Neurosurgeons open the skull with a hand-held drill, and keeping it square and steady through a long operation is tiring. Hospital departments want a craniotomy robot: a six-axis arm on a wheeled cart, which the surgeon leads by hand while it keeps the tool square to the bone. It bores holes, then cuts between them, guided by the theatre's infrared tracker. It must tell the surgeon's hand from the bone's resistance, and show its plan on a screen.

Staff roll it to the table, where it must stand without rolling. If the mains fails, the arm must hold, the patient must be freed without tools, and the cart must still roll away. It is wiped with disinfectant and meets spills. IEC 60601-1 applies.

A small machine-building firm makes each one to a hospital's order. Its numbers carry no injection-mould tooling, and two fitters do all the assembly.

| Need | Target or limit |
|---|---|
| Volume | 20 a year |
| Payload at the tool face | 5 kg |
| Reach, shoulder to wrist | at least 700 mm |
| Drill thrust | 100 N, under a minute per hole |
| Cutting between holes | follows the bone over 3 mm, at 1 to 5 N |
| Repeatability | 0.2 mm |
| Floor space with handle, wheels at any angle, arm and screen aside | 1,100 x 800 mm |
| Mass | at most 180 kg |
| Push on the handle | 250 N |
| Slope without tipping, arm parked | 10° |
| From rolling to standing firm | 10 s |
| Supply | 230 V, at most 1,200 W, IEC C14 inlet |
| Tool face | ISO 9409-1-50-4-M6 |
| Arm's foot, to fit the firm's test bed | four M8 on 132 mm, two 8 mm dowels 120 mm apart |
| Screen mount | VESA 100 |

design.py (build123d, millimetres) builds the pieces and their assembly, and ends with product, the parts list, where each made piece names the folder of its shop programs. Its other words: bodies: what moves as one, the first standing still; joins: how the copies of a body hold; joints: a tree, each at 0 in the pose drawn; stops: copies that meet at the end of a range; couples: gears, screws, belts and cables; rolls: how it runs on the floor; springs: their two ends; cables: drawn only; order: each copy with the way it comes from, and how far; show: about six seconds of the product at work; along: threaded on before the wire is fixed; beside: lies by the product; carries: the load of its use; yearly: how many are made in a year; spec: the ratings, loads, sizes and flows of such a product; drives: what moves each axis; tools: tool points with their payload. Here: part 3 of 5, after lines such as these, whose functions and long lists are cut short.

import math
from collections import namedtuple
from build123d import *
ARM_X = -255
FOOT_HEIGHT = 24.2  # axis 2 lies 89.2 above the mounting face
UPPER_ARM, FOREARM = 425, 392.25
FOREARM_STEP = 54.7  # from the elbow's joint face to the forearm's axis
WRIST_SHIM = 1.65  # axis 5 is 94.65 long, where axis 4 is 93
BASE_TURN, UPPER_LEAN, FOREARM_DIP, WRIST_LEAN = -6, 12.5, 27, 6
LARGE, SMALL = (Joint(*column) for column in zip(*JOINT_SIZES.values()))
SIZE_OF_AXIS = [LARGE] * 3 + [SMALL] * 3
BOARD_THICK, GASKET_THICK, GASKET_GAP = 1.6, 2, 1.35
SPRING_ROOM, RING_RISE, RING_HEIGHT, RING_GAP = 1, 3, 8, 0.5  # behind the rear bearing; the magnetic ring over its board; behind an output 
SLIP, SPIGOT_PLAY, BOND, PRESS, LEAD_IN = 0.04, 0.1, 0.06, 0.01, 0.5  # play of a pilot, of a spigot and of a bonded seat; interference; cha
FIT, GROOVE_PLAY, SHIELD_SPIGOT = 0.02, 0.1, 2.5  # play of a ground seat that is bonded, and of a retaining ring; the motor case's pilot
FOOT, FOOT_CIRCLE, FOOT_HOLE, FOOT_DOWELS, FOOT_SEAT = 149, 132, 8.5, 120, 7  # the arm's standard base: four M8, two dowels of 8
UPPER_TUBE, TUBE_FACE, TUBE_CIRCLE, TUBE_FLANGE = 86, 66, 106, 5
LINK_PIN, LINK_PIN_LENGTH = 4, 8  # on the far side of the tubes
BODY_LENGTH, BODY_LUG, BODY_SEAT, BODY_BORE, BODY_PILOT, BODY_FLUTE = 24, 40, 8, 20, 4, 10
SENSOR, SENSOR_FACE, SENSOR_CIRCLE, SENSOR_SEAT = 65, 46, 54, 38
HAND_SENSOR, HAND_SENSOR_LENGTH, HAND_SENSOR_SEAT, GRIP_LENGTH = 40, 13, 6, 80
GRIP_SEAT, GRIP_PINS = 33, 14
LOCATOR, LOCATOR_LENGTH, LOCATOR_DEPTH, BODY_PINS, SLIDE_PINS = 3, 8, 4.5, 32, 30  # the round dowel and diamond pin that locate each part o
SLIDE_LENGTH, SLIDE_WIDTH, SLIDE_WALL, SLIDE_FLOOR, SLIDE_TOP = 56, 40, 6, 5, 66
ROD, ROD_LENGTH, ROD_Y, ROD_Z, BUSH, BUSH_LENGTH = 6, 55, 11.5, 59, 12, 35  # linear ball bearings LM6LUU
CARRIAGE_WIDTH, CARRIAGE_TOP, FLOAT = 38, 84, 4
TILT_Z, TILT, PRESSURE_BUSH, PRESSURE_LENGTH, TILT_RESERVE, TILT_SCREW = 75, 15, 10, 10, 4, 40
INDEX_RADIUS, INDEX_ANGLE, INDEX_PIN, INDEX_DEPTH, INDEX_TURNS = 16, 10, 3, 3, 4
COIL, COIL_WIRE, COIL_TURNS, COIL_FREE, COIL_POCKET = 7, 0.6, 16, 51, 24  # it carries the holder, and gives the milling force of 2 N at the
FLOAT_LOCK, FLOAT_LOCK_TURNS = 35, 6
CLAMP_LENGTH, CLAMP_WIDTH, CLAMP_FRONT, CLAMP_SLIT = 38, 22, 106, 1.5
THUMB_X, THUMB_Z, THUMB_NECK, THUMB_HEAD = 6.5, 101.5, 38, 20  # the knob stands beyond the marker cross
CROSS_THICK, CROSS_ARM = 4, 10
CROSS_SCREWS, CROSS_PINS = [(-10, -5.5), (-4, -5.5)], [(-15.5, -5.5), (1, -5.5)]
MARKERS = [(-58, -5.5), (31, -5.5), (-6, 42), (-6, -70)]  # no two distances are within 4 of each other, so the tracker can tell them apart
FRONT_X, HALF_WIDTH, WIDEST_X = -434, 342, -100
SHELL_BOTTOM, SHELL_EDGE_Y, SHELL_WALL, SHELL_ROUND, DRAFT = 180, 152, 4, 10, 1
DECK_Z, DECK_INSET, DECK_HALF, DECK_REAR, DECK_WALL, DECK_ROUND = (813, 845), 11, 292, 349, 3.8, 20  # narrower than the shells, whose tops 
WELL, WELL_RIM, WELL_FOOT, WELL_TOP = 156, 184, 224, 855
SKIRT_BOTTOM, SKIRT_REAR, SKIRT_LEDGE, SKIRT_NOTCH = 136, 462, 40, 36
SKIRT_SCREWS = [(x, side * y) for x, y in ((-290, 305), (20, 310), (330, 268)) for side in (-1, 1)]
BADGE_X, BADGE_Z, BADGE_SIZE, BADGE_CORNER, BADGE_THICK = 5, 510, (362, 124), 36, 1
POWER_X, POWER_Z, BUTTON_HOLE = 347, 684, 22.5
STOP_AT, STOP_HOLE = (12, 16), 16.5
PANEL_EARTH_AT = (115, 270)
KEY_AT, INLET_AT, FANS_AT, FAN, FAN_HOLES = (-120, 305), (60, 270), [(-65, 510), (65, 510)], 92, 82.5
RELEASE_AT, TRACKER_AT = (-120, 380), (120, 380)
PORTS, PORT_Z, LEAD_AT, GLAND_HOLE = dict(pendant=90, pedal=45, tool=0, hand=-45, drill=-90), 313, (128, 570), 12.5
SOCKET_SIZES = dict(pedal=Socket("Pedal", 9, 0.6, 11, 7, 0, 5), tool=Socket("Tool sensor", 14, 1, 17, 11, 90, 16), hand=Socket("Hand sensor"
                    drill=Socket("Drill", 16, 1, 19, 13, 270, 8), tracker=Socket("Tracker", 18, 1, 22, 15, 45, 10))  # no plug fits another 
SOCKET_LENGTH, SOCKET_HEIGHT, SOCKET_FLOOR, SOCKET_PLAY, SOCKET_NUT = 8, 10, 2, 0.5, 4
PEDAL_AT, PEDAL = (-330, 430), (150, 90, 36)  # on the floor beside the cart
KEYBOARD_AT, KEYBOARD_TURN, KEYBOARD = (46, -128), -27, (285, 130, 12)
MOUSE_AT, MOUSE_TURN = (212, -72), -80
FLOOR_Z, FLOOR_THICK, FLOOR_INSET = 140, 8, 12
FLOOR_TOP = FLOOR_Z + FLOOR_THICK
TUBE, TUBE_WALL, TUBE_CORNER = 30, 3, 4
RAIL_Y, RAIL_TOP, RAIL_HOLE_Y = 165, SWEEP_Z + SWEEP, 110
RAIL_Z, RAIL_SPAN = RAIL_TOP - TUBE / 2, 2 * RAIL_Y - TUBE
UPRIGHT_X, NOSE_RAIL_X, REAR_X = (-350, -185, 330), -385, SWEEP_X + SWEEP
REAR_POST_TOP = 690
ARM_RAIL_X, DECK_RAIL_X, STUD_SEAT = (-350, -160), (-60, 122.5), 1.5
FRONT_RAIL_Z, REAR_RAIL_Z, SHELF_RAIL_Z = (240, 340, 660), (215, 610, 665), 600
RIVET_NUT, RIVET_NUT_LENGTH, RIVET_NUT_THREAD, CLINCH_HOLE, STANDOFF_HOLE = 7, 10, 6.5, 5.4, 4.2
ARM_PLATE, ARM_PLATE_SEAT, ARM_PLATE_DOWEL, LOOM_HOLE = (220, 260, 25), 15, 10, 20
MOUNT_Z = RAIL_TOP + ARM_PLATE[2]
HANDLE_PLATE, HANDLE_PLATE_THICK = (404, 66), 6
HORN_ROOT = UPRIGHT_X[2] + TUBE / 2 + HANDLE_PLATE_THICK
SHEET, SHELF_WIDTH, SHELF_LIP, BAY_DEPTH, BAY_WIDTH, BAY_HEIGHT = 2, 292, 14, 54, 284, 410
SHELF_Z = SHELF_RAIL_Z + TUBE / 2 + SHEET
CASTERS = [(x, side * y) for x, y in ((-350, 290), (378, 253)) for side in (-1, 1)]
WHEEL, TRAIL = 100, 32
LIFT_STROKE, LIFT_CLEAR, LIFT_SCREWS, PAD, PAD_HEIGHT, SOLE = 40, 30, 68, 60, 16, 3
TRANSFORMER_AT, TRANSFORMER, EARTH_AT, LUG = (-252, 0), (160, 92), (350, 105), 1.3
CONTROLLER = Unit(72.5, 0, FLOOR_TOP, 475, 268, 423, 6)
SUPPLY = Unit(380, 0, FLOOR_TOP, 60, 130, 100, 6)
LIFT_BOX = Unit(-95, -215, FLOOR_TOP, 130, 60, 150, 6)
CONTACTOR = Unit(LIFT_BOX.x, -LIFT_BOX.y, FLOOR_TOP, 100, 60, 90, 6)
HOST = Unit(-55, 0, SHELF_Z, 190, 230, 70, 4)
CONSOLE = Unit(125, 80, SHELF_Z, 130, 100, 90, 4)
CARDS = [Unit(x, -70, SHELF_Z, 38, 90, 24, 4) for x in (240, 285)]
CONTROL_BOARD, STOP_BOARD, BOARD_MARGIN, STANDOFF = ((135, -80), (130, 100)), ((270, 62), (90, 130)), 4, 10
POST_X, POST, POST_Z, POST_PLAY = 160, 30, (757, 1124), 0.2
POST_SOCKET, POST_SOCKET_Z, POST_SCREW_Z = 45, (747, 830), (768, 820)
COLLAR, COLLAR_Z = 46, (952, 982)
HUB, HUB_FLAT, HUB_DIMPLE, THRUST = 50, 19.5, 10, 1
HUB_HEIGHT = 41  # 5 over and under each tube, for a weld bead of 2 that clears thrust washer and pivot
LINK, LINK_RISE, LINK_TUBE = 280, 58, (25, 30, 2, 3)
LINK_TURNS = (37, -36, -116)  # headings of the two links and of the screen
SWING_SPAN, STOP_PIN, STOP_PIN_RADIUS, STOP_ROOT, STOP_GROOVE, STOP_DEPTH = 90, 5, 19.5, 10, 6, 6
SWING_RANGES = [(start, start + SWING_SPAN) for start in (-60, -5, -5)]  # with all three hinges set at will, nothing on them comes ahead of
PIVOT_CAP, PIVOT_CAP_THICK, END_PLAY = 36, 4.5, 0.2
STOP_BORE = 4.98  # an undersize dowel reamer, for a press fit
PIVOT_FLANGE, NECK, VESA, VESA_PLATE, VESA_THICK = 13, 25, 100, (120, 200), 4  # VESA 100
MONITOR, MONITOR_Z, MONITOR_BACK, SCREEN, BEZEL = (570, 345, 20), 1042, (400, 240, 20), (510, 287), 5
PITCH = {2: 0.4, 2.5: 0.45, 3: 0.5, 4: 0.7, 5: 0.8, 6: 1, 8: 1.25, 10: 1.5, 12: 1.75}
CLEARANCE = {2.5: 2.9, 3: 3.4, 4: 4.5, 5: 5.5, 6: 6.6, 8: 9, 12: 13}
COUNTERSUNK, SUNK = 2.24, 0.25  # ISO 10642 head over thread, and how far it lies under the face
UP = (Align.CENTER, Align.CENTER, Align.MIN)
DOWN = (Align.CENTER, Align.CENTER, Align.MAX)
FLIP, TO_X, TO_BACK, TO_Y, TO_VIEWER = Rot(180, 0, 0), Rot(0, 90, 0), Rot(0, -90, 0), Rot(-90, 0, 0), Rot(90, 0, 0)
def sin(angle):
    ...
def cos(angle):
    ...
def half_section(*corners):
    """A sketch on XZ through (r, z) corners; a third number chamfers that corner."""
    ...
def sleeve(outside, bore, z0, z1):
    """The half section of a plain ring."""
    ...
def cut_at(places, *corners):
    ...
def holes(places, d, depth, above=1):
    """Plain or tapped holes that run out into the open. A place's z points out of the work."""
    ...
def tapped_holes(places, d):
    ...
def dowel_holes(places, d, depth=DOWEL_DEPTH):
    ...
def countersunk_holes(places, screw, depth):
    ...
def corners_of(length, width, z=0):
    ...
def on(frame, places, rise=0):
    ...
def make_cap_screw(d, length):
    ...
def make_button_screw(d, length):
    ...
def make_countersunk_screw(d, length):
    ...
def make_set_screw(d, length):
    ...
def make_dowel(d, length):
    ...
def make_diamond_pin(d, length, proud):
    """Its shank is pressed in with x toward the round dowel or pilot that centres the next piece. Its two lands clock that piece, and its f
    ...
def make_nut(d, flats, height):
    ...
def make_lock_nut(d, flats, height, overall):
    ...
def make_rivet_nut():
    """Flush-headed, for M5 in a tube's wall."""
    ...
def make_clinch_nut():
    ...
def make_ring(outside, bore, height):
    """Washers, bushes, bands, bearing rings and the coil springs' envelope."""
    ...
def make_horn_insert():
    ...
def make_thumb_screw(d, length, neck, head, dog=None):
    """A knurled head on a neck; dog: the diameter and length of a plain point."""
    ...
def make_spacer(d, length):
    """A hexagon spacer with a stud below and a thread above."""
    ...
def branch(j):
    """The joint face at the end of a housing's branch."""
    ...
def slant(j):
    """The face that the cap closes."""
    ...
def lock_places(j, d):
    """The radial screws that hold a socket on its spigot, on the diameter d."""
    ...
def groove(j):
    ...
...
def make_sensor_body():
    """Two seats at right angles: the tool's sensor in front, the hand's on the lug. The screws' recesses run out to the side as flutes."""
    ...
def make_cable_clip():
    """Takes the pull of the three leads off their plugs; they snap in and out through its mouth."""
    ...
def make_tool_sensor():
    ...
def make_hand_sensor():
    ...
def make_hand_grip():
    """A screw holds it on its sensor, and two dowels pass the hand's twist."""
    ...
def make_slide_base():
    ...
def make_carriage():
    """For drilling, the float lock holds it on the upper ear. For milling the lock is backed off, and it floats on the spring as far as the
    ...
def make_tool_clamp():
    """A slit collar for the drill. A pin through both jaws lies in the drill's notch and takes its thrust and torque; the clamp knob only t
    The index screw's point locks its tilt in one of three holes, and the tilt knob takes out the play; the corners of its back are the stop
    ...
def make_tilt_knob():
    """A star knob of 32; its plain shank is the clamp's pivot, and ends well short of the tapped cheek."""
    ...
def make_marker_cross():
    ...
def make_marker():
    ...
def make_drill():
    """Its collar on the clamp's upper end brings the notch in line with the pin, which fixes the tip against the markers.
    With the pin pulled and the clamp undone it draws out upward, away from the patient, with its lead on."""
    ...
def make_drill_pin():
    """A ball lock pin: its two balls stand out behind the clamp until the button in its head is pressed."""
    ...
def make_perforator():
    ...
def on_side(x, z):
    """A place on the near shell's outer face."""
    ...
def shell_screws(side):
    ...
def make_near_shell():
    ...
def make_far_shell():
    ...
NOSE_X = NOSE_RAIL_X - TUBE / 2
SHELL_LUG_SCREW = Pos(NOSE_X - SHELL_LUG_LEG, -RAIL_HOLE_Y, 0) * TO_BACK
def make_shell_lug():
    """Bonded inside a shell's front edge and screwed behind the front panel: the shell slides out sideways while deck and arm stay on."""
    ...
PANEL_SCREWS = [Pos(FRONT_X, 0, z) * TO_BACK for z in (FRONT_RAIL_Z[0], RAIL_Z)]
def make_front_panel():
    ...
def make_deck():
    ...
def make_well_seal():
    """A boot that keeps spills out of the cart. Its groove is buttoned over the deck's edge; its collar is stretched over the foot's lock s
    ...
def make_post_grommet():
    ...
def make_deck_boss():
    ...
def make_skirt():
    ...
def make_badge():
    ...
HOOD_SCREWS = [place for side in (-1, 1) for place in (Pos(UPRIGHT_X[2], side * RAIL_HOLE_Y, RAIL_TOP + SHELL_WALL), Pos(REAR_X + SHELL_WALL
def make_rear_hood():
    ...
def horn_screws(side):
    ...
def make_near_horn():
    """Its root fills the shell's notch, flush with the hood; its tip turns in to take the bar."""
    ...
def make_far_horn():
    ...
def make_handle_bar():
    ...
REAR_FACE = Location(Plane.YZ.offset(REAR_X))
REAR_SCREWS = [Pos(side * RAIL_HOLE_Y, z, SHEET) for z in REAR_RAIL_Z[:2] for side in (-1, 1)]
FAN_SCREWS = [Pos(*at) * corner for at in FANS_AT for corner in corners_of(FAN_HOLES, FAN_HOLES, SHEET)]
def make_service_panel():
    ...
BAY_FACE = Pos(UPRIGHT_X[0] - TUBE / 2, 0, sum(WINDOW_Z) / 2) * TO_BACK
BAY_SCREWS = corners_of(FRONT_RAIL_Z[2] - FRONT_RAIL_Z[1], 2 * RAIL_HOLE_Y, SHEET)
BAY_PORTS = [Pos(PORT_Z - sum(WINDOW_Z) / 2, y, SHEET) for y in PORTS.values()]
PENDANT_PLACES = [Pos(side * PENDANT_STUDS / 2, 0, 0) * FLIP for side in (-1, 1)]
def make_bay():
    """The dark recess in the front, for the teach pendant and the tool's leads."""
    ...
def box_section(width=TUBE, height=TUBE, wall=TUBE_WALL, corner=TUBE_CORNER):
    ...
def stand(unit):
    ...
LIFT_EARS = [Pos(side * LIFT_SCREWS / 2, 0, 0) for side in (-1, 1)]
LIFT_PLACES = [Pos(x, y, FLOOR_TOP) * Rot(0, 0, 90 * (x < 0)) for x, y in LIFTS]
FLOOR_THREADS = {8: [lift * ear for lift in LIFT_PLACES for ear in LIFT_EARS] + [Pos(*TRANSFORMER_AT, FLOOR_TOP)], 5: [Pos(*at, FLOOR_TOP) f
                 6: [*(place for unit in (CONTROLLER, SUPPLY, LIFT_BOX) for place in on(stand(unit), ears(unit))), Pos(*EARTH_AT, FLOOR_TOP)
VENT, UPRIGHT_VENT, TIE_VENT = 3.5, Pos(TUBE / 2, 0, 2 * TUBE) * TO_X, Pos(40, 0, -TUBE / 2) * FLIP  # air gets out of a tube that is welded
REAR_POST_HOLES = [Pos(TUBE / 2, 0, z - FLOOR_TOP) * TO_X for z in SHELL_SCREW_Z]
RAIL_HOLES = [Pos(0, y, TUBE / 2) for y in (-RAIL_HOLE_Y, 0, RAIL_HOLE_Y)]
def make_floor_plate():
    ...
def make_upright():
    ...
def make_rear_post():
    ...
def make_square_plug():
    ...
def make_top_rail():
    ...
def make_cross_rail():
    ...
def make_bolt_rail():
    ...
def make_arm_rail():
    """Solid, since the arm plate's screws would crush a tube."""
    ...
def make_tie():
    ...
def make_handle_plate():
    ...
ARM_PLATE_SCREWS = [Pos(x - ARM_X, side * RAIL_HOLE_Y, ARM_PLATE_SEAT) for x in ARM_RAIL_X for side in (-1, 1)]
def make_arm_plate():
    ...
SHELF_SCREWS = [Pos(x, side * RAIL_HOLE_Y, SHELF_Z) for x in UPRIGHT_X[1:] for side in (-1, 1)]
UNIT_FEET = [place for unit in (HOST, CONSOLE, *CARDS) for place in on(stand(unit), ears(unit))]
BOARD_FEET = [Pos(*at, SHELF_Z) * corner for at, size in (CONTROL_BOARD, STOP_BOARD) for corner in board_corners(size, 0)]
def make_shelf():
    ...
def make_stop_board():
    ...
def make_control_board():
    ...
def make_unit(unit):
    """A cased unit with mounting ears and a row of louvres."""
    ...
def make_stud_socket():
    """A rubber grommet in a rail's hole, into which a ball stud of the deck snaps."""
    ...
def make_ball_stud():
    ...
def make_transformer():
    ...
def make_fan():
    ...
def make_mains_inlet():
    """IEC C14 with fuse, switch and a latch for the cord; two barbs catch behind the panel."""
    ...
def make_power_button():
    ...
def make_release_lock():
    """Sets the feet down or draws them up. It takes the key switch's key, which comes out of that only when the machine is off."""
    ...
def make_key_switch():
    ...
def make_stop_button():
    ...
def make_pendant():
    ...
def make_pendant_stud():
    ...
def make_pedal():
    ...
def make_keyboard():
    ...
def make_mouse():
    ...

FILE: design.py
def make_caster_stem():
    with BuildPart() as stem:
        revolve(half_section((0, -30), (9, -30), (9, -6), (16, -6), (16, 0), (6, 0), (6, 24, 1), (0, 24)), Axis.Z)
    return stem.part


def make_caster_body():
    axle = WHEEL / 2 - FLOOR_Z
    with BuildPart() as body:
        with BuildSketch(Plane.YZ):
            with Locations((TRAIL, axle)):
                Circle(WHEEL / 2 - 6)
            Polygon((-16, -30), (-12, axle), (TRAIL + 20, axle + 30), (16, -30), align=None)
            with Locations((TRAIL + WHEEL / 2, axle + 30)):
                SlotOverall(44, 8, rotation=15)  # brake pedal
        extrude(amount=9, both=True)
        with Locations((0, 0, -6)):
            Cylinder(19, 30, align=DOWN)
        holes([Pos(0, 0, -6)], 18.1, 24.1)
        holes([Pos(10, TRAIL, axle) * TO_X], 12.1, 20)
    return body.part


def make_caster_wheels():
    with BuildPart() as wheels:
        revolve(half_section((0, -31), (30, -31), (36, -28), (WHEEL / 2, -30, 4), (WHEEL / 2, -9.5, 3), (6, -9.5), (6, 9.5), (WHEEL / 2, 9.5, 3), (WHEEL / 2, 30, 4), (36, 28), (30, 31), (0, 31)), Axis.Z)
    return wheels.part

LIFT_ROD_END = LIFT_CLEAR + PAD_HEIGHT - FLOOR_TOP


def make_lift():
    with BuildPart() as lift:
        with BuildSketch():
            RectangleRounded(LIFT_SCREWS + 20, 48, 8)
        extrude(amount=8)
        Cylinder(22, 190, align=UP)
        with Locations((0, 0, 190)):
            Cylinder(24, 70, align=UP)
        holes(on(Pos(0, 0, 8), LIFT_EARS), CLEARANCE[8], 8)
        cut_at([Location()], (0, 0), (12.55, 0), (12.55, 100), (16.05, 100), (16.05, 110 + LIFT_STROKE), (0, 110 + LIFT_STROKE))
    return lift.part


def make_lift_rod():
    with BuildPart() as rod:
        revolve(half_section((0, LIFT_ROD_END), (12.5, LIFT_ROD_END, 1), (12.5, 100 + LIFT_STROKE), (16, 100 + LIFT_STROKE), (16, 110 + LIFT_STROKE), (0, 110 + LIFT_STROKE)), Axis.Z)
        holes([Pos(0, 0, LIFT_ROD_END) * FLIP], 10, 20)
    return rod.part


def make_lift_pad():
    with BuildPart() as pad:
        revolve(half_section((0, SOLE - PAD_HEIGHT), (PAD / 2, SOLE - PAD_HEIGHT), (PAD / 2, -8), (12, 0), (5, 0), (5, 16, 1), (0, 16)), Axis.Z)
    return pad.part


def make_lift_sole():
    with BuildPart() as sole:
        revolve(half_section((0, -PAD_HEIGHT), (PAD / 2, -PAD_HEIGHT, 1), (PAD / 2, SOLE - PAD_HEIGHT), (0, SOLE - PAD_HEIGHT)), Axis.Z)
    return sole.part


# ================================================================ monitor arm
POST_SCREWS = [Pos(POST_SOCKET / 2, 0, z) * TO_X for z in POST_SCREW_Z]
HUB_SCREW = Rot(0, 0, -150) * Pos(HUB / 2, 0, HUB_HEIGHT / 2) * TO_X
COLLAR_SCREW = Rot(0, 0, 180) * Pos(COLLAR / 2, 0, -15) * TO_X
STOP_SEAT, PIVOT_TOP = Pos(STOP_PIN_RADIUS, 0, 0), Pos(0, 0, THRUST + HUB_HEIGHT + END_PLAY)
LINK_SLOPE = math.degrees(math.atan2(LINK_RISE, LINK - 2 * HUB_FLAT))
LINK_LENGTH, LINK_VENT = (LINK - 2 * HUB_FLAT) / cos(LINK_SLOPE), Pos(0, 0, -LINK_TUBE[1] / 2) * FLIP


def make_post_socket():
    (low, top), bore = POST_SOCKET_Z, (POST + POST_PLAY) / 2
    with BuildPart() as socket:
        revolve(half_section((11, low), (POST_SOCKET / 2, low, LEAD_IN), (POST_SOCKET / 2, top, LEAD_IN), (bore, top, 1), (bore, POST_Z[0]), (11, POST_Z[0])), Axis.Z)
        holes(POST_SCREWS, 8, POST_SOCKET / 2)
    return socket.part


def make_post():
    with BuildPart() as post:
        revolve(sleeve(POST, POST - 6, *POST_Z), Axis.Z)
    return post.part


def make_post_plug():
    with BuildPart() as plug:
        revolve(half_section((0, -12), (POST / 2 - 2.7, -12, 1), (POST / 2 - 2.7, 0), (POST / 2, 0), (POST / 2, 2, 1), (0, 2)), Axis.Z)
    return plug.part


def make_collar():
    low = COLLAR_Z[0] - COLLAR_Z[1]
    with BuildPart() as collar:
        revolve(half_section(((POST + POST_PLAY) / 2, low, LEAD_IN), (COLLAR / 2, low, 2), (COLLAR / 2, 0, LEAD_IN), ((POST + POST_PLAY) / 2, 0, LEAD_IN)), Axis.Z)
        holes([COLLAR_SCREW], 8, COLLAR / 2)
        dowel_holes([STOP_SEAT], STOP_BORE, STOP_ROOT)
    return collar.part


def make_thrust_washer():
    with BuildPart() as washer:
        revolve(sleeve(HUB - 2, POST + 1, 0, THRUST), Axis.Z)
        holes([STOP_SEAT], STOP_PIN + 0.3, 0, above=THRUST)
    return washer.part


def plain_hub():
    bore = (POST + POST_PLAY) / 2
    with BuildPart() as hub:
        revolve(half_section((bore, 0, LEAD_IN), (HUB / 2, 0, LEAD_IN), (HUB / 2, HUB_HEIGHT, 1), (bore, HUB_HEIGHT, LEAD_IN)), Axis.Z)
        with Locations((HUB_FLAT, 0, 0)):
            Box(HUB, HUB, HUB_HEIGHT, align=(Align.MIN, Align.CENTER, Align.MIN), mode=Mode.SUBTRACT)
        holes([HUB_SCREW], 6, HUB / 2)
        cut_at([HUB_SCREW], (0, 0), (HUB_DIMPLE / 2, 0), (0, -HUB_DIMPLE / 2))
    return hub.part


def make_fixed_hub():
    return plain_hub()


def stop_track():
    trim = math.degrees((STOP_GROOVE - STOP_PIN) / 2 / STOP_PIN_RADIUS)
    with BuildLine() as track:
        CenterArc((0, 0), STOP_PIN_RADIUS, 180 - SWING_SPAN / 2 + trim, SWING_SPAN - 2 * trim)
    return track.line.edge()


def make_turning_hub():
    """The arc in its underside runs on a pin, which ends the swing."""
    track = stop_track()
    with BuildPart() as hub:
        add(plain_hub())
        with BuildSketch():
            SlotArc(track, STOP_GROOVE)
        extrude(amount=STOP_DEPTH, mode=Mode.SUBTRACT)
    return hub.part


def plain_pivot():
    r, low, top = POST / 2, -PIVOT_FLANGE - HUB_HEIGHT, PIVOT_TOP.position.Z
    with BuildPart() as pivot:
        revolve(half_section((0, low), (r, low, 1), (r, -PIVOT_FLANGE), (HUB / 2 - 1, -PIVOT_FLANGE), (HUB / 2 - 1, 0), (r, 0), (r, top, 1), (0, top)), Axis.Z)
    return pivot.part


def make_pivot():
    with BuildPart() as pivot:
        add(plain_pivot())
        tapped_holes([PIVOT_TOP], 6)
        dowel_holes([STOP_SEAT], STOP_BORE, STOP_ROOT)
    return pivot.part


def make_pivot_cap():
    """Keeps the hub on its pivot."""
    with BuildPart() as cap:
        revolve(half_section((0, 0), (PIVOT_CAP / 2, 0), (PIVOT_CAP / 2, PIVOT_CAP_THICK, 1.5), (0, PIVOT_CAP_THICK)), Axis.Z)
        countersunk_holes([Pos(0, 0, PIVOT_CAP_THICK)], 6, PIVOT_CAP_THICK)
    return cap.part


def make_link_tube():
    with BuildPart() as tube:
        extrude(Plane.YZ * box_section(*LINK_TUBE), amount=LINK_LENGTH, both=True)
        for side, keep in ((-1, Keep.TOP), (1, Keep.BOTTOM)):
            split(bisect_by=Plane((side * LINK_LENGTH / 2, 0, 0), z_dir=(cos(LINK_SLOPE), 0, -sin(LINK_SLOPE))), keep=keep)
        holes([LINK_VENT], VENT, LINK_TUBE[2])
    return tube.part


def make_neck():
    with BuildPart() as tube:
        extrude(Plane.YZ * box_section(*LINK_TUBE), amount=NECK)
        holes([Pos(NECK / 2, 0, 0) * LINK_VENT], VENT, LINK_TUBE[2])
    return tube.part


def make_vesa_plate():
    with BuildPart() as plate:
        with BuildSketch():
            RectangleRounded(*VESA_PLATE, 10)
        extrude(amount=VESA_THICK)
        holes(corners_of(VESA, VESA, VESA_THICK), CLEARANCE[4], VESA_THICK)
    return plate.part


def make_monitor():
    (width, height, depth), back = MONITOR, MONITOR_BACK[2]
    with BuildPart() as monitor:
        with BuildSketch():
            RectangleRounded(*MONITOR_BACK[:2], 30)
        with BuildSketch(Plane.XY.offset(back)):
            RectangleRounded(width - 40, height - 40, 30)
        loft()
        with BuildSketch(Plane.XY.offset(back)):
            RectangleRounded(width, height, 9)
        extrude(amount=depth)
        with Locations((0, 0, back + depth)):
            Box(SCREEN[0] + 3, SCREEN[1] + 3, BEZEL, align=DOWN, mode=Mode.SUBTRACT)
        holes(on(FLIP, corners_of(VESA, VESA)), 4, 10)
    return monitor.part


def make_monitor_glass():
    with BuildPart() as glass:
        with Locations((0, 0, MONITOR_BACK[2] + MONITOR[2] - BEZEL)):
            Box(*SCREEN, 2, align=UP)
    return glass.part


# ================================================================ where everything stands
def arm_frames():
    """For each axis: its module, and the joint face that the module's output turns."""
    foot = Pos(ARM_X, 0, MOUNT_Z + FOOT_HEIGHT)
    base = foot * Rot(0, 0, 90 + BASE_TURN)
    shoulder = base * branch(LARGE) * Rot(0, 0, 180 - UPPER_LEAN)
    elbow = shoulder * Pos(UPPER_ARM, 0, 0) * Rot(0, 0, 180)
    bend = elbow * Rot(0, 0, 90 + UPPER_LEAN - FOREARM_DIP)
    wrist_1 = bend * Pos(FOREARM, 0, SMALL.branch_z - FOREARM_STEP) * Rot(0, 180, 0)
    face_4 = wrist_1 * Rot(0, 0, -90 - FOREARM_DIP - WRIST_LEAN)
    wrist_2 = face_4 * branch(SMALL).inverse()
    face_5 = wrist_2 * Rot(0, 0, -90) * Pos(0, 0, -WRIST_SHIM)
    wrist_3 = face_5 * branch(SMALL).inverse()
    return [base, shoulder, elbow, wrist_1, wrist_2, wrist_3], [foot, base * branch(LARGE), bend, face_4, face_5, wrist_3 * Rot(0, 0, 180)]


MODULES, FACES = arm_frames()
OUTPUTS = [face * Pos(0, 0, WRIST_SHIM * (k == 4)) for k, face in enumerate(FACES)]
ROTORS = [module * brake(j) for module, j in zip(MODULES, SIZE_OF_AXIS)]
BOARDS = [module * Rot(0, 0, j.clock) * Pos(0, 0, board_z(j)) for module, j in zip(MODULES, SIZE_OF_AXIS)]
PINS = [rotor * Pos(j.star + 2, 0, pin_z(j)) * TO_X for rotor, j in zip(ROTORS, SIZE_OF_AXIS)]
RINGS = [board * Pos(0, 0, RING_RISE) for board in BOARDS]
TUBE_ENDS = [module * TUBE_SEAT for module in MODULES[1:3]]
ADAPTER = MODULES[3] * branch(SMALL)
LOCKS = [on(face, lock_places(j, j.branch if k in (0, 5) else groove(j)), -SUNK) for k, (face, j) in enumerate(zip(FACES, SIZE_OF_AXIS))]
ADAPTER_LOCKS = on(ADAPTER, lock_places(SMALL, groove(SMALL)), -SUNK)
TOOL = FACES[5] * TOOL_END
HAND = TOOL * HAND_SEAT
LINK_PINS = on(TUBE_ENDS[0] * Pos(0, 0, TUBE_FLANGE), UPPER_PINS) + on(FACES[2] * BEND_MOUTH, FORE_PINS)
LOCATORS = on(TOOL, [*BODY_LOCATORS, *(place * FLIP for place in SLIDE_LOCATORS), *CROSS_LOCATORS]) + on(HAND * Pos(0, 0, HAND_SENSOR_LENGTH), [place * FLIP for place in GRIP_LOCATORS])
L, S = slice(0, 3), slice(3, 6)

UPRIGHTS = [Pos(x, side * RAIL_Y, FLOOR_TOP) for x in UPRIGHT_X for side in (-1, 1)]
CROSS_RAILS = ([Pos(UPRIGHT_X[0], 0, z) * TO_BACK for z in FRONT_RAIL_Z] + [Pos(x, 0, SHELF_RAIL_Z) for x in UPRIGHT_X[1:]]
               + [Pos(REAR_X - TUBE / 2, 0, z) * TO_X for z in REAR_RAIL_Z] + [Pos(NOSE_RAIL_X, 0, RAIL_Z) * TO_BACK, Pos(UPRIGHT_X[2], 0, RAIL_Z), Pos(POST_X + (POST_SOCKET + TUBE) / 2, 0, RAIL_Z)])
REAR_POSTS = [Pos(REAR_X - TUBE / 2, side * RAIL_Y, FLOOR_TOP) for side in (-1, 1)]
RIVET_NUTS = ([(f"Cross rail-{n}", rail * hole) for n, rail in enumerate(CROSS_RAILS[:10], 1) for hole in RAIL_HOLES[::1 if n in (1, 9) else 2]]
              + [(f"Rear post-{n}", post * hole) for n, post in enumerate(REAR_POSTS, 1) for hole in REAR_POST_HOLES])
SHELL_LUGS = [Pos(0, 0, z) * turn for turn in (Location(), FLIP) for z in (FRONT_RAIL_Z[0], RAIL_Z)]
ARM_SEAT = Pos(ARM_X, 0, RAIL_TOP)
FOOT_PINS = on(ARM_SEAT, foot_dowels(ARM_PLATE[2] - ARM_PLATE_DOWEL))
DECK_BOSSES = [Pos(x, side * RAIL_HOLE_Y, RAIL_TOP) for x in DECK_RAIL_X for side in (-1, 1)]
CASTER_PLACES = [Pos(*at, FLOOR_Z) for at in CASTERS]
AXLE = Pos(0, TRAIL, WHEEL / 2 - FLOOR_Z) * TO_X
HORN_SCREWS = horn_screws(-1) + horn_screws(1)
COVER_SCREWS = HOOD_SCREWS + shell_screws(-1) + shell_screws(1) + [lug * SHELL_LUG_SCREW for lug in SHELL_LUGS]
PANEL_FIXINGS = on(REAR_FACE, REAR_SCREWS) + on(BAY_FACE, BAY_SCREWS) + SHELF_SCREWS + PANEL_SCREWS + [Pos(*at, SKIRT_BOTTOM) * FLIP for at in SKIRT_SCREWS]
EARTH_STUD = REAR_FACE * Pos(*PANEL_EARTH_AT, SHEET) * FLIP
GLANDS = [BAY_FACE * BAY_PORTS[0], REAR_FACE * Pos(*LEAD_AT, SHEET)]
SOCKETS = dict(zip(SOCKET_SIZES, on(BAY_FACE, BAY_PORTS[1:]) + [REAR_FACE * Pos(*TRACKER_AT, SHEET)]))
PENDANT_SEAT, RELEASE_PLACE = BAY_FACE * Pos(0, 0, SHEET), REAR_FACE * Pos(*RELEASE_AT, SHEET)
STOP_PLACE, POWER_PLACE, KEY_PLACE = Pos(*STOP_AT, DECK_Z[1]), on_side(POWER_X, POWER_Z), REAR_FACE * Pos(*KEY_AT, SHEET)


def monitor_frames():
    """The three turning hubs, the two fixed ones, and the seats that carry the stop pins."""
    turning, fixed, at = [], [], Pos(POST_X, 0, COLLAR_Z[1] + THRUST)
    for heading, rise in zip(LINK_TURNS, (LINK_RISE, -LINK_RISE, None)):
        turning.append(Pos(at.position) * Rot(0, 0, heading))
        if rise:
            fixed.append(turning[-1] * Pos(LINK, 0, rise) * Rot(0, 0, 180))
            at = fixed[-1] * Pos(0, 0, HUB_HEIGHT + PIVOT_FLANGE + THRUST)
    return turning, fixed, [hub * Rot(0, 0, 180 + sum(ends) / 2) * Pos(0, 0, -THRUST) for hub, ends in zip(turning, SWING_RANGES)]


TURNING_HUBS, FIXED_HUBS, STOP_SEATS = monitor_frames()
LINK_TUBES = [hub * Pos(LINK / 2, 0, (HUB_HEIGHT + LINK_RISE) / 2) * Rot(0, -LINK_SLOPE, 0) for hub in (TURNING_HUBS[0], FIXED_HUBS[1])]
VESA_PLACE = TURNING_HUBS[2] * Pos(HUB_FLAT + NECK, 0, MONITOR_Z - TURNING_HUBS[2].position.Z) * Location(Plane.YZ)

if __name__ == "__main__":
    def copies(piece, places):
        return [place * piece for place in places]

    def within(frames, places):
        return [frame * place for frame in frames for place in places]

    def lifted(*heights):
        return [Pos(0, 0, z) for z in heights]

    assembly = Compound(children=[
        Location() * make_floor_plate(),  # Floor plate-1
        *copies(make_upright(), UPRIGHTS),  # Upright
        *copies(make_rear_post(), REAR_POSTS),  # Rear post
        *copies(make_square_plug(), within(REAR_POSTS, lifted(REAR_POST_TOP - FLOOR_TOP))),  # Square plug
        *copies(make_top_rail(), [Pos(0, side * RAIL_Y, RAIL_Z) for side in (-1, 1)]),  # Top rail
        *copies(make_cross_rail(), CROSS_RAILS),  # Cross rail
        *copies(make_bolt_rail(), [Pos(x, 0, RAIL_Z) for x in DECK_RAIL_X]),  # Bolt rail
        *copies(make_arm_rail(), [Pos(x, 0, RAIL_Z) for x in ARM_RAIL_X]),  # Arm rail
        *copies(make_rivet_nut(), [place for _, place in RIVET_NUTS]),  # Rivet nut
        *copies(make_tie(), [Pos(UPRIGHT_X[2] + TUBE / 2, side * RAIL_Y, REAR_RAIL_Z[2]) for side in (-1, 1)]),  # Tie
        Location(Plane.YZ.offset(HORN_ROOT - HANDLE_PLATE_THICK)) * make_handle_plate(),  # Handle plate-1
        Pos(POST_X, 0, 0) * make_post_socket(),  # Post socket-1
        ARM_SEAT * make_arm_plate(),  # Arm plate-1
        *copies(make_cap_screw(8, 30), on(ARM_SEAT, ARM_PLATE_SCREWS)),  # Arm plate screw
        *copies(make_lock_nut(8, 13, 6.8, 9.2), within(on(ARM_SEAT, foot_bolts(0)), [FLIP])),  # Nut M8
        FOOT_PINS[0] * make_dowel(8, 16),  # Foot dowel-1
        FOOT_PINS[1] * make_diamond_pin(8, 16, 16 - ARM_PLATE_DOWEL),  # Foot diamond pin-1
        ARM_SEAT * FLIP * make_panel_socket(20, 12, 24, 22, LARGE.loom),  # Arm connector-1
        Location() * make_shelf(),  # Shelf-1
        Location() * make_skirt(),  # Skirt-1
        *copies(make_button_screw(5, 16), COVER_SCREWS),  # Cover screw
        *copies(make_button_screw(5, 12), PANEL_FIXINGS),  # Panel screw
        Location() * make_near_shell(),  # Near shell-1
        Location() * make_far_shell(),  # Far shell-1
        *copies(make_shell_lug(), SHELL_LUGS),  # Shell lug
        *copies(make_spacer(5, UPRIGHT_X[0] - NOSE_RAIL_X), on(CROSS_RAILS[0], RAIL_HOLES[::2])),  # Lug spacer
        Location() * make_front_panel(),  # Front panel-1
        CROSS_RAILS[0] * Pos(0, 0, TUBE / 2) * make_spacer(5, UPRIGHT_X[0] - TUBE / 2 - FRONT_X - SHELL_WALL),  # Panel spacer-1
        CROSS_RAILS[8] * Pos(0, 0, TUBE / 2) * make_spacer(5, NOSE_X - FRONT_X - SHELL_WALL),  # Nose spacer-1
        BAY_FACE * make_bay(),  # Bay-1
        PENDANT_SEAT * make_pendant(),  # Teach pendant-1
        *copies(make_pendant_stud(), on(PENDANT_SEAT, PENDANT_PLACES)),  # Pendant stud
        *copies(make_panel_socket(12, 8, 15, 18, 7.5), GLANDS),  # Gland
        *copies(make_nut(12, 15, 4), on(Location(), GLANDS, -SHEET - 4)),  # Gland nut
        SOCKETS["pedal"] * make_lead_socket("pedal"),  # Pedal socket-1
        SOCKETS["pedal"] * Pos(0, 0, -SHEET - SOCKET_NUT) * make_socket_nut("pedal"),  # Pedal socket nut-1
        SOCKETS["tool"] * make_lead_socket("tool"),  # Tool sensor socket-1
        SOCKETS["tool"] * Pos(0, 0, -SHEET - SOCKET_NUT) * make_socket_nut("tool"),  # Tool sensor socket nut-1
        SOCKETS["hand"] * make_lead_socket("hand"),  # Hand sensor socket-1
        SOCKETS["hand"] * Pos(0, 0, -SHEET - SOCKET_NUT) * make_socket_nut("hand"),  # Hand sensor socket nut-1
        SOCKETS["drill"] * make_lead_socket("drill"),  # Drill socket-1
        SOCKETS["drill"] * Pos(0, 0, -SHEET - SOCKET_NUT) * make_socket_nut("drill"),  # Drill socket nut-1
        SOCKETS["tracker"] * make_lead_socket("tracker"),  # Tracker socket-1
        SOCKETS["tracker"] * Pos(0, 0, -SHEET - SOCKET_NUT) * make_socket_nut("tracker"),  # Tracker socket nut-1
        Pos(*PEDAL_AT) * make_pedal(),  # Foot pedal-1
        Location() * make_rear_hood(),  # Rear hood-1
        REAR_FACE * make_service_panel(),  # Service panel-1
        *copies(make_fan(), [REAR_FACE * Pos(*at) for at in FANS_AT]),  # Fan
        *copies(make_button_screw(4, 10), on(REAR_FACE, FAN_SCREWS)),  # Fan screw
        REAR_FACE * Pos(*INLET_AT, SHEET) * make_mains_inlet(),  # Mains inlet-1
        KEY_PLACE * make_key_switch(),  # Key switch-1
        POWER_PLACE * make_power_button(),  # Power button-1
        RELEASE_PLACE * make_release_lock(),  # Release lock-1
        *copies(make_nut(22, 26, 4), [KEY_PLACE * Pos(0, 0, -SHEET - 4), POWER_PLACE * Pos(0, 0, -SHELL_WALL - 4.06), RELEASE_PLACE * Pos(0, 0, -SHEET - 4)]),  # Switch nut
        on_side(BADGE_X, BADGE_Z) * make_badge(),  # Badge-1
        Location() * make_deck(),  # Deck-1
        Pos(ARM_X, 0, WELL_TOP) * make_well_seal(),  # Well seal-1
        Pos(POST_X, 0, DECK_Z[1]) * make_post_grommet(),  # Post grommet-1
        *copies(make_deck_boss(), within(DECK_BOSSES, lifted(STUD_SEAT))),  # Deck boss
        *copies(make_ball_stud(), DECK_BOSSES),  # Ball stud
        *copies(make_stud_socket(), DECK_BOSSES),  # Stud socket
        STOP_PLACE * make_stop_button(),  # Stop button-1
        STOP_PLACE * Pos(0, 0, -DECK_WALL - 4) * make_nut(16, 20, 4),  # Stop button nut-1
        Location() * make_near_horn(),  # Near horn-1
        Location() * make_far_horn(),  # Far horn-1
        Location() * make_handle_bar(),  # Handle bar-1
        *copies(make_horn_insert(), HORN_SCREWS),  # Horn insert
        *copies(make_cap_screw(6, 16), on(Location(), HORN_SCREWS, HANDLE_PLATE_THICK)),  # Horn screw
        Pos(*KEYBOARD_AT, DECK_Z[1]) * Rot(0, 0, KEYBOARD_TURN) * make_keyboard(),  # Keyboard-1
        Pos(*MOUSE_AT, DECK_Z[1]) * Rot(0, 0, MOUSE_TURN) * make_mouse(),  # Mouse-1
        *copies(make_caster_stem(), CASTER_PLACES),  # Caster stem
        *copies(make_caster_body(), CASTER_PLACES),  # Caster body
        *copies(make_caster_wheels(), within(CASTER_PLACES, [AXLE])),  # Caster wheels
        *copies(make_lock_nut(12, 18, 10.8, 14.4), within(CASTER_PLACES, lifted(FLOOR_THICK))),  # Caster nut
        *copies(make_lift(), LIFT_PLACES),  # Lift
        *copies(make_lift_rod(), LIFT_PLACES),  # Lift rod
        *copies(make_lift_pad(), within(LIFT_PLACES, lifted(LIFT_ROD_END))),  # Lift pad
        *copies(make_lift_sole(), within(LIFT_PLACES, lifted(LIFT_ROD_END))),  # Lift sole
        *copies(make_cap_screw(8, 16), within(LIFT_PLACES, on(Location(), LIFT_EARS, 8))),  # Lift screw
        stand(CONTROLLER) * make_unit(CONTROLLER),  # Arm controller-1
        stand(SUPPLY) * make_unit(SUPPLY),  # Supply-1
        stand(LIFT_BOX) * make_unit(LIFT_BOX),  # Lift controller-1
        stand(CONTACTOR) * make_unit(CONTACTOR),  # Contactor-1
        Pos(*TRANSFORMER_AT, FLOOR_TOP) * make_transformer(),  # Transformer-1
        Pos(*TRANSFORMER_AT, FLOOR_TOP + TRANSFORMER[1]) * make_cap_screw(8, 100),  # Transformer screw-1
        *copies(make_ring(12, 6.4, LUG), [Pos(*EARTH_AT, FLOOR_TOP), EARTH_STUD * Pos(0, 0, SHEET)]),  # Earth lug
        *copies(make_ring(11, 6.4, SHEET - LUG), [Pos(*EARTH_AT, FLOOR_TOP + LUG), EARTH_STUD * Pos(0, 0, SHEET + LUG)]),  # Earth washer
        EARTH_STUD * make_dowel(6, 16),  # Earth stud-1
        EARTH_STUD * Pos(0, 0, 2 * SHEET) * make_lock_nut(6, 10, 5.2, 7),  # Earth nut-1
        *copies(make_cap_screw(6, 10), on(Location(), FLOOR_THREADS[6], SHEET)),  # Floor screw
        stand(HOST) * make_unit(HOST),  # Host computer-1
        stand(CONSOLE) * make_unit(CONSOLE),  # Drill console-1
        *copies(make_unit(CARDS[0]), [stand(card) for card in CARDS]),  # Capture card
        *copies(make_cap_screw(4, 8), on(Location(), UNIT_FEET, SHEET)),  # Unit screw
        *copies(make_clinch_nut(), within(UNIT_FEET, [Pos(0, 0, -SHEET) * FLIP])),  # Clinch nut
        *copies(make_ring(STANDOFF_HOLE, 3, SHEET + STANDOFF), on(Location(), BOARD_FEET, -SHEET)),  # Board spacer
        Pos(*CONTROL_BOARD[0], SHELF_Z + STANDOFF) * make_control_board(),  # Control board-1
        Pos(*STOP_BOARD[0], SHELF_Z + STANDOFF) * make_stop_board(),  # Stop board-1
        *copies(make_cap_screw(3, 6), on(Location(), BOARD_FEET, STANDOFF + BOARD_THICK)),  # Board screw

        Pos(POST_X, 0, 0) * make_post(),  # Post-1
        Pos(POST_X, 0, POST_Z[1]) * make_post_plug(),  # Post plug-1
        *copies(make_set_screw(8, 8), on(Pos(POST_X, 0, 0), POST_SCREWS, 8 - (POST_SOCKET - POST) / 2) + [STOP_SEATS[0] * COLLAR_SCREW]),  # Post screw
        STOP_SEATS[0] * make_collar(),  # Collar-1

        *copies(make_pivot(), STOP_SEATS[1:]),  # Pivot
        *copies(make_pivot_cap(), within(STOP_SEATS[1:], [PIVOT_TOP])),  # Pivot cap
        *copies(make_countersunk_screw(6, 16), within(STOP_SEATS[1:], [PIVOT_TOP * Pos(0, 0, PIVOT_CAP_THICK - SUNK)])),  # Pivot screw
        STOP_SEATS[0] * PIVOT_TOP * make_ring(PIVOT_CAP, POST - 2 * FIT, 1.5),  # Grip ring-1
        *copies(make_thrust_washer(), STOP_SEATS),  # Thrust washer
        *copies(make_dowel(STOP_PIN + PRESS, STOP_ROOT + STOP_DEPTH), within(STOP_SEATS, [STOP_SEAT * Pos(0, 0, -STOP_ROOT)])),  # Stop pin
        *copies(make_turning_hub(), TURNING_HUBS),  # Turning hub
        *copies(make_fixed_hub(), FIXED_HUBS),  # Fixed hub
        *copies(make_set_screw(6, 10), within(FIXED_HUBS, [HUB_SCREW])),  # Hub screw
        *copies(make_set_screw(6, 10), within(TURNING_HUBS, [HUB_SCREW])),  # Friction screw
        *copies(make_link_tube(), LINK_TUBES),  # Link tube
        TURNING_HUBS[2] * Pos(HUB_FLAT, 0, HUB_HEIGHT / 2) * make_neck(),  # Neck-1
        VESA_PLACE * make_vesa_plate(),  # VESA plate-1
        VESA_PLACE * Pos(0, 0, VESA_THICK) * make_monitor(),  # Monitor-1
        VESA_PLACE * Pos(0, 0, VESA_THICK) * make_monitor_glass(),  # Monitor glass-1
        *copies(make_cap_screw(4, 12), on(VESA_PLACE * FLIP, corners_of(VESA, VESA))),  # Monitor screw

        FACES[0] * make_foot(),  # Foot-1
        *copies(make_cap_screw(8, 45), on(FACES[0], foot_bolts(FOOT_SEAT - FOOT_HEIGHT))),  # Foot bolt
        MODULES[0] * make_base_housing(),  # Base housing-1
        *copies(make_arm_housing(), MODULES[1:3]),  # Arm housing
        *copies(make_wrist_housing(), MODULES[S]),  # Wrist housing
        TUBE_ENDS[0] * Pos(0, 0, TUBE_FLANGE) * make_upper_tube(),  # Upper tube-1
        *copies(make_tube_flange(), TUBE_ENDS),  # Tube flange
        *copies(make_countersunk_screw(4, 12), within(TUBE_ENDS, tube_screws(TUBE_FLANGE - SUNK))),  # Tube screw
        FACES[2] * make_elbow_bend(),  # Elbow bend-1
        FACES[2] * BEND_MOUTH * make_forearm_tube(),  # Forearm tube-1
        ADAPTER * make_wrist_adapter(),  # Wrist adapter-1
        *copies(make_dowel(LINK_PIN, LINK_PIN_LENGTH), on(Location(), LINK_PINS, -LINK_PIN_LENGTH)),  # Link pin
        FACES[5] * make_tool_flange(),  # Tool flange-1
        FACES[5] * TOOL_SOCKET * make_panel_socket(8, 8, 11, 8, 5),  # Tool socket-1
        *copies(make_output_flange(LARGE), OUTPUTS[L]),  # Large output flange
        *copies(make_output_flange(SMALL), OUTPUTS[3::2]),  # Small output flange
        OUTPUTS[4] * make_output_flange(SMALL, WRIST_SHIM),  # Long output flange-1
        *copies(make_ring(LARGE.branch, groove(LARGE), LARGE.band), within(FACES[1:3], lifted(-LARGE.band))),  # Large band
        *copies(make_ring(SMALL.branch, groove(SMALL), SMALL.band), within([ADAPTER, *FACES[3:5]], lifted(-SMALL.band))),  # Small band
        *copies(make_countersunk_screw(4, 12), sum(LOCKS[L], [])),  # Large lock screw
        *copies(make_countersunk_screw(3, 10), sum(LOCKS[S], []) + ADAPTER_LOCKS),  # Small lock screw

        *copies(make_cap(LARGE), MODULES[L]),  # Large cap
        *copies(make_gasket(LARGE), within(MODULES[L], [slant(LARGE)])),  # Large gasket
        *copies(make_slide_ring(LARGE), MODULES[L]),  # Large slide ring
        *copies(make_running_band(LARGE), OUTPUTS[L]),  # Large running band
        *copies(make_cable_tube(LARGE), OUTPUTS[L]),  # Large cable tube
        *copies(make_grommet(LARGE), OUTPUTS[L]),  # Large grommet
        *copies(make_shaft_seal(LARGE), within(OUTPUTS[L], lifted(seal_z(LARGE)))),  # Large shaft seal
        *copies(make_gear_case(LARGE), MODULES[L]),  # Large gear case
        *copies(make_gear_output(LARGE), OUTPUTS[L]),  # Large gear output
        *copies(make_wave_generator(LARGE), ROTORS[L]),  # Large wave generator
        *copies(make_cap_screw(4, 35), within(MODULES[L], gear_places(LARGE, LARGE.gear_front))),  # Large gear screw
        *copies(make_cap_screw(4, 20), within(OUTPUTS[L], output_places(LARGE, LARGE.recess_z))),  # Large output screw
        *copies(make_diamond_pin(4, 12, 6), within(OUTPUTS[L], [output_dowel(LARGE) * Pos(0, 0, -6)])),  # Large output dowel
        *copies(make_motor_shield(LARGE), MODULES[L]),  # Large motor shield
        *copies(make_motor_case(LARGE), MODULES[L]),  # Large motor case
        *copies(make_stator(LARGE), MODULES[L]),  # Large stator
        *copies(make_rotor(LARGE), ROTORS[L]),  # Large rotor
        *copies(make_rotor_shaft(LARGE), ROTORS[L]),  # Large rotor shaft
        *copies(make_inner_ring(LARGE), within(ROTORS[L], lifted(*LARGE.bearing_z))),  # Large inner ring
        *copies(make_outer_ring(LARGE), within(MODULES[L], lifted(*LARGE.bearing_z))),  # Large outer ring
        *copies(make_wave_spring(LARGE), within(MODULES[L], lifted(LARGE.bearing_z[1] + LARGE.bearing[3]))),  # Large wave spring
        *copies(make_circlip(LARGE, LARGE.bearing[2], True), within(MODULES[L], lifted(front_groove(LARGE)[0]))),  # Large shield ring
        *copies(make_circlip(LARGE, LARGE.bearing[0]), within(ROTORS[L], lifted(front_groove(LARGE)[0]))),  # Large journal ring
        *copies(make_circlip(LARGE, LARGE.shaft_end), within(ROTORS[L], lifted(disc_top(LARGE)))),  # Large clutch ring
        *copies(make_clutch_seat(LARGE), ROTORS[L]),  # Large clutch seat
        *copies(make_clutch_spring(LARGE), within(ROTORS[L], lifted(clutch_z(LARGE)))),  # Large clutch spring
        *copies(make_friction_washer(LARGE), within(ROTORS[L], lifted(star_z(LARGE) - LARGE.friction_washer, star_z(LARGE) + LARGE.star_thick))),  # Large friction washer
        *copies(make_brake_star(LARGE), within(ROTORS[L], lifted(star_z(LARGE)))),  # Large brake star
        *copies(make_clutch_shim(LARGE), within(ROTORS[L], lifted(shim_z(LARGE)))),  # Large clutch shim
        *copies(make_solenoid(LARGE), ROTORS[L]),  # Large solenoid
        *copies(make_brake_pin(LARGE), PINS[L]),  # Large brake pin
        *copies(make_cap_screw(3, 8), within(ROTORS[L], solenoid_places(LARGE, LARGE.case_back + 1.5))),  # Large solenoid screw
        *copies(make_encoder_disc(LARGE), ROTORS[L]),  # Large encoder disc
        *copies(make_encoder_ring(LARGE), RINGS[L]),  # Large encoder ring
        *copies(make_set_screw(3, 3), within(RINGS[L], [ring_screw(LARGE)])),  # Large ring screw
        *copies(make_guide_bush(LARGE), within(BOARDS[L], lifted(BOARD_THICK))),  # Large guide bush
        *copies(make_drive_board(LARGE), BOARDS[L]),  # Large drive board
        *copies(make_spacer(LARGE.post_screw, LARGE.posts[0]), within(MODULES[L], post_places(LARGE, LARGE.ledge[1]))),  # Large board post
        *copies(make_spacer(LARGE.post_screw, LARGE.posts[1]), within(MODULES[L], post_places(LARGE, board_z(LARGE) + BOARD_THICK))),  # Large cap post
        *copies(make_cap_screw(3, 8), within(MODULES[L], post_places(LARGE, cap_seat(LARGE)))),  # Large cap screw

        *copies(make_cap(SMALL), MODULES[S]),  # Small cap
        *copies(make_gasket(SMALL), within(MODULES[S], [slant(SMALL)])),  # Small gasket
        *copies(make_slide_ring(SMALL), MODULES[S]),  # Small slide ring
        *copies(make_running_band(SMALL), OUTPUTS[S]),  # Small running band
        *copies(make_cable_tube(SMALL), OUTPUTS[S]),  # Small cable tube
        *copies(make_grommet(SMALL), OUTPUTS[S]),  # Small grommet
        *copies(make_shaft_seal(SMALL), within(OUTPUTS[S], lifted(seal_z(SMALL)))),  # Small shaft seal
        *copies(make_gear_case(SMALL), MODULES[S]),  # Small gear case
        *copies(make_gear_output(SMALL), OUTPUTS[S]),  # Small gear output
        *copies(make_wave_generator(SMALL), ROTORS[S]),  # Small wave generator
        *copies(make_cap_screw(3, 30), within(MODULES[S], gear_places(SMALL, SMALL.gear_front))),  # Small gear screw
        *copies(make_cap_screw(3, 14), within(OUTPUTS[S], output_places(SMALL, SMALL.recess_z))),  # Small output screw
        *copies(make_diamond_pin(3, 10, 5), within(OUTPUTS[S], [output_dowel(SMALL) * Pos(0, 0, -5)])),  # Small output dowel
        *copies(make_motor_shield(SMALL), MODULES[S]),  # Small motor shield
        *copies(make_motor_case(SMALL), MODULES[S]),  # Small motor case
        *copies(make_stator(SMALL), MODULES[S]),  # Small stator
        *copies(make_rotor(SMALL), ROTORS[S]),  # Small rotor
        *copies(make_rotor_shaft(SMALL), ROTORS[S]),  # Small rotor shaft
        *copies(make_inner_ring(SMALL), within(ROTORS[S], lifted(*SMALL.bearing_z))),  # Small inner ring
        *copies(make_outer_ring(SMALL), within(MODULES[S], lifted(*SMALL.bearing_z))),  # Small outer ring
        *copies(make_wave_spring(SMALL), within(MODULES[S], lifted(SMALL.bearing_z[1] + SMALL.bearing[3]))),  # Small wave spring
        *copies(make_circlip(SMALL, SMALL.bearing[2], True), within(MODULES[S], lifted(front_groove(SMALL)[0]))),  # Small shield ring
        *copies(make_circlip(SMALL, SMALL.bearing[0]), within(ROTORS[S], lifted(front_groove(SMALL)[0]))),  # Small journal ring
        *copies(make_circlip(SMALL, SMALL.shaft_end), within(ROTORS[S], lifted(disc_top(SMALL)))),  # Small clutch ring
        *copies(make_clutch_seat(SMALL), ROTORS[S]),  # Small clutch seat
        *copies(make_clutch_spring(SMALL), within(ROTORS[S], lifted(clutch_z(SMALL)))),  # Small clutch spring
        *copies(make_friction_washer(SMALL), within(ROTORS[S], lifted(star_z(SMALL) - SMALL.friction_washer, star_z(SMALL) + SMALL.star_thick))),  # Small friction washer
        *copies(make_brake_star(SMALL), within(ROTORS[S], lifted(star_z(SMALL)))),  # Small brake star
        *copies(make_clutch_shim(SMALL), within(ROTORS[S], lifted(shim_z(SMALL)))),  # Small clutch shim
        *copies(make_solenoid(SMALL), ROTORS[S]),  # Small solenoid
        *copies(make_brake_pin(SMALL), PINS[S]),  # Small brake pin
        *copies(make_cap_screw(2.5, 6), within(ROTORS[S], solenoid_places(SMALL, SMALL.case_back + 1.5))),  # Small solenoid screw
        *copies(make_encoder_disc(SMALL), ROTORS[S]),  # Small encoder disc
        *copies(make_encoder_ring(SMALL), RINGS[S]),  # Small encoder ring
        *copies(make_set_screw(3, 3), within(RINGS[S], [ring_screw(SMALL)])),  # Small ring screw
        *copies(make_guide_bush(SMALL), within(BOARDS[S], lifted(BOARD_THICK))),  # Small guide bush
        *copies(make_drive_board(SMALL), BOARDS[S]),  # Small drive board
        *copies(make_spacer(SMALL.post_screw, SMALL.posts[0]), within(MODULES[S], post_places(SMALL, SMALL.ledge[1]))),  # Small board post
        *copies(make_spacer(SMALL.post_screw, SMALL.posts[1]), within(MODULES[S], post_places(SMALL, board_z(SMALL) + BOARD_THICK))),  # Small cap post
        *copies(make_cap_screw(2.5, 6), within(MODULES[S], post_places(SMALL, cap_seat(SMALL)))),  # Small cap screw
        *copies(make_read_head(3), [board * read_heads(j)[0] for board, j in zip(BOARDS, SIZE_OF_AXIS)]),  # Optical head
        *copies(make_read_head(5), [board * read_heads(j)[1] for board, j in zip(BOARDS, SIZE_OF_AXIS)]),  # Magnetic head

        TOOL * make_sensor_body(),  # Sensor body-1
        TOOL * TOOL_DOWEL * Pos(0, 0, -6) * make_dowel(6, 12),  # Tool dowel-1
        *copies(make_cap_screw(6, 16), on(TOOL, tool_screws(BODY_SEAT))),  # Body screw
        TOOL * make_tool_sensor(),  # Tool sensor-1
        *copies(make_cap_screw(4, 20), on(TOOL, sensor_places(SENSOR_SEAT))),  # Tool sensor screw
        HAND * make_hand_sensor(),  # Hand sensor-1
        *copies(make_cap_screw(3, 12), on(HAND, hand_sensor_places(HAND_SENSOR_SEAT))),  # Hand sensor screw
        HAND * Pos(0, 0, HAND_SENSOR_LENGTH + GRIP_SEAT) * make_cap_screw(6, 40),  # Grip screw-1
        *copies(make_dowel(LOCATOR, LOCATOR_LENGTH), on(Location(), LOCATORS[::2], -LOCATOR_LENGTH / 2)),  # Locating pin
        *copies(make_diamond_pin(LOCATOR, LOCATOR_LENGTH, LOCATOR_LENGTH / 2), on(Location(), LOCATORS[1::2], -LOCATOR_LENGTH / 2)),  # Diamond pin
        TOOL * make_cable_clip(),  # Cable clip-1
        TOOL * CLIP_SEAT * Pos(0, 0, 1) * make_cap_screw(3, 6),  # Clip screw-1
        HAND * Pos(0, 0, HAND_SENSOR_LENGTH) * make_hand_grip(),  # Hand grip-1
        TOOL * make_slide_base(),  # Slide base-1
        *copies(make_countersunk_screw(5, 12), on(TOOL, SLIDE_SCREWS, SENSOR_FACE + SLIDE_FLOOR - SUNK)),  # Slide screw
        *copies(make_dowel(ROD - FIT, ROD_LENGTH), on(TOOL, ROD_PLACES, -ROD_LENGTH / 2)),  # Slide rod
        *copies(make_set_screw(3, 4), on(TOOL, ROD_SCREWS, -FIT / 2)),  # Rod screw
        TOOL * SPRING_SEAT * make_ring(COIL, COIL - 2 * COIL_WIRE, COIL_POCKET + FLOAT),  # Float spring-1
        TOOL * FLOAT_LOCK_SEAT * make_thumb_screw(4, FLOAT_LOCK, 3, 12),  # Float lock-1
        TOOL * make_carriage(),  # Carriage-1
        *copies(make_ring(BUSH - FIT, ROD + PRESS, BUSH_LENGTH), on(TOOL, ROD_PLACES, -(FLOAT + BUSH_LENGTH) / 2)),  # Slide bush
        TOOL * make_tool_clamp(),  # Tool clamp-1
        TOOL * TILT_SEAT * make_ring(PRESSURE_BUSH - SLIP, 6.1, PRESSURE_LENGTH),  # Pressure bush-1
        TOOL * TILT_SEAT * Pos(0, 0, PRESSURE_LENGTH) * make_tilt_knob(),  # Tilt knob-1
        TOOL * THUMB_SEAT * make_thumb_screw(4, 20, THUMB_NECK, THUMB_HEAD),  # Clamp knob-1
        TOOL * DRILL_PIN_SEAT * make_drill_pin(),  # Drill pin-1
        TOOL * INDEX_SEAT * make_thumb_screw(5, INDEX_LENGTH, 3, 14, (INDEX_PIN - 0.03, INDEX_DEPTH + 1)),  # Index screw-1
        TOOL * DRILL_AXIS * make_drill(),  # Drill-1
        TOOL * DRILL_AXIS * make_perforator(),  # Perforator-1
        TOOL * Pos(0, 0, CLAMP_FRONT) * make_marker_cross(),  # Marker cross-1
        *copies(make_cap_screw(3, 10), [TOOL * Pos(*at, CLAMP_FRONT + CROSS_THICK) for at in CROSS_SCREWS]),  # Cross screw
        *copies(make_marker(), [TOOL * Pos(*at, CLAMP_FRONT + CROSS_THICK) for at in MARKERS]),  # Marker
    ])


# ================================================================ the product
def spot(place, x=0, y=0, z=0):
    return [round(v, 3) for v in (place * Pos(x, y, z)).position]


def way(place, x=0, y=0, z=1):
    return [round(v, 6) for v in ((place * Pos(x, y, z)).position - place.position).normalized()]


def named(piece, count, first=1):
    return [f"{piece}-{first + i}" for i in range(count)]


def made(name, material, finish, **more):
    return {name: {"folder": name.lower().replace(" ", "_"), "material": material, "finish": finish, **more}}


def bought(name, what, finish=None, material=None, grams=None, threads=(), **more):
    facts = {"bought": what, "finish": finish, "material": material, "grams": grams, "threads": list(threads), **more}
    return {name: {key: value for key, value in facts.items() if value}}


def threads(places, d, depth, male=False, pitch=None):
    return [{"male": male, "d": d, "pitch": pitch or PITCH[d], "from": spot(place), "to": spot(place, z=-depth)} for place in places]


def spacer(name, d, length):
    return bought(name, f"hexagon spacer M{d} x {length}, male-female", "zinc steel", "steel", None, threads([Location()], d, 2 * d, True) + threads([Pos(0, 0, length)], d, 2.8 * d))


def diamond_pin(name, d, length):
    return bought(name, f"diamond locating pin, shank {d} m6, head {d - SLIP:g}, {length} long, hardened and ground", "stainless steel", "stainless steel 420")


ALUMINIUM, CASTING, STEEL, SHEET_STEEL = "aluminium 6061-T6", "aluminium A356", "mild steel S235", "steel DC01"
GREY, PALE_BLUE, BLUE, LIGHT, DARK, BRIGHT, FRAME = "#777c7c paint", "#7fb2cf paint", "#0b86bd paint", "#b4b9bc paint", "#2b2d2d paint", "aluminium", "#3a3d40 paint"
HERE = [Location()]
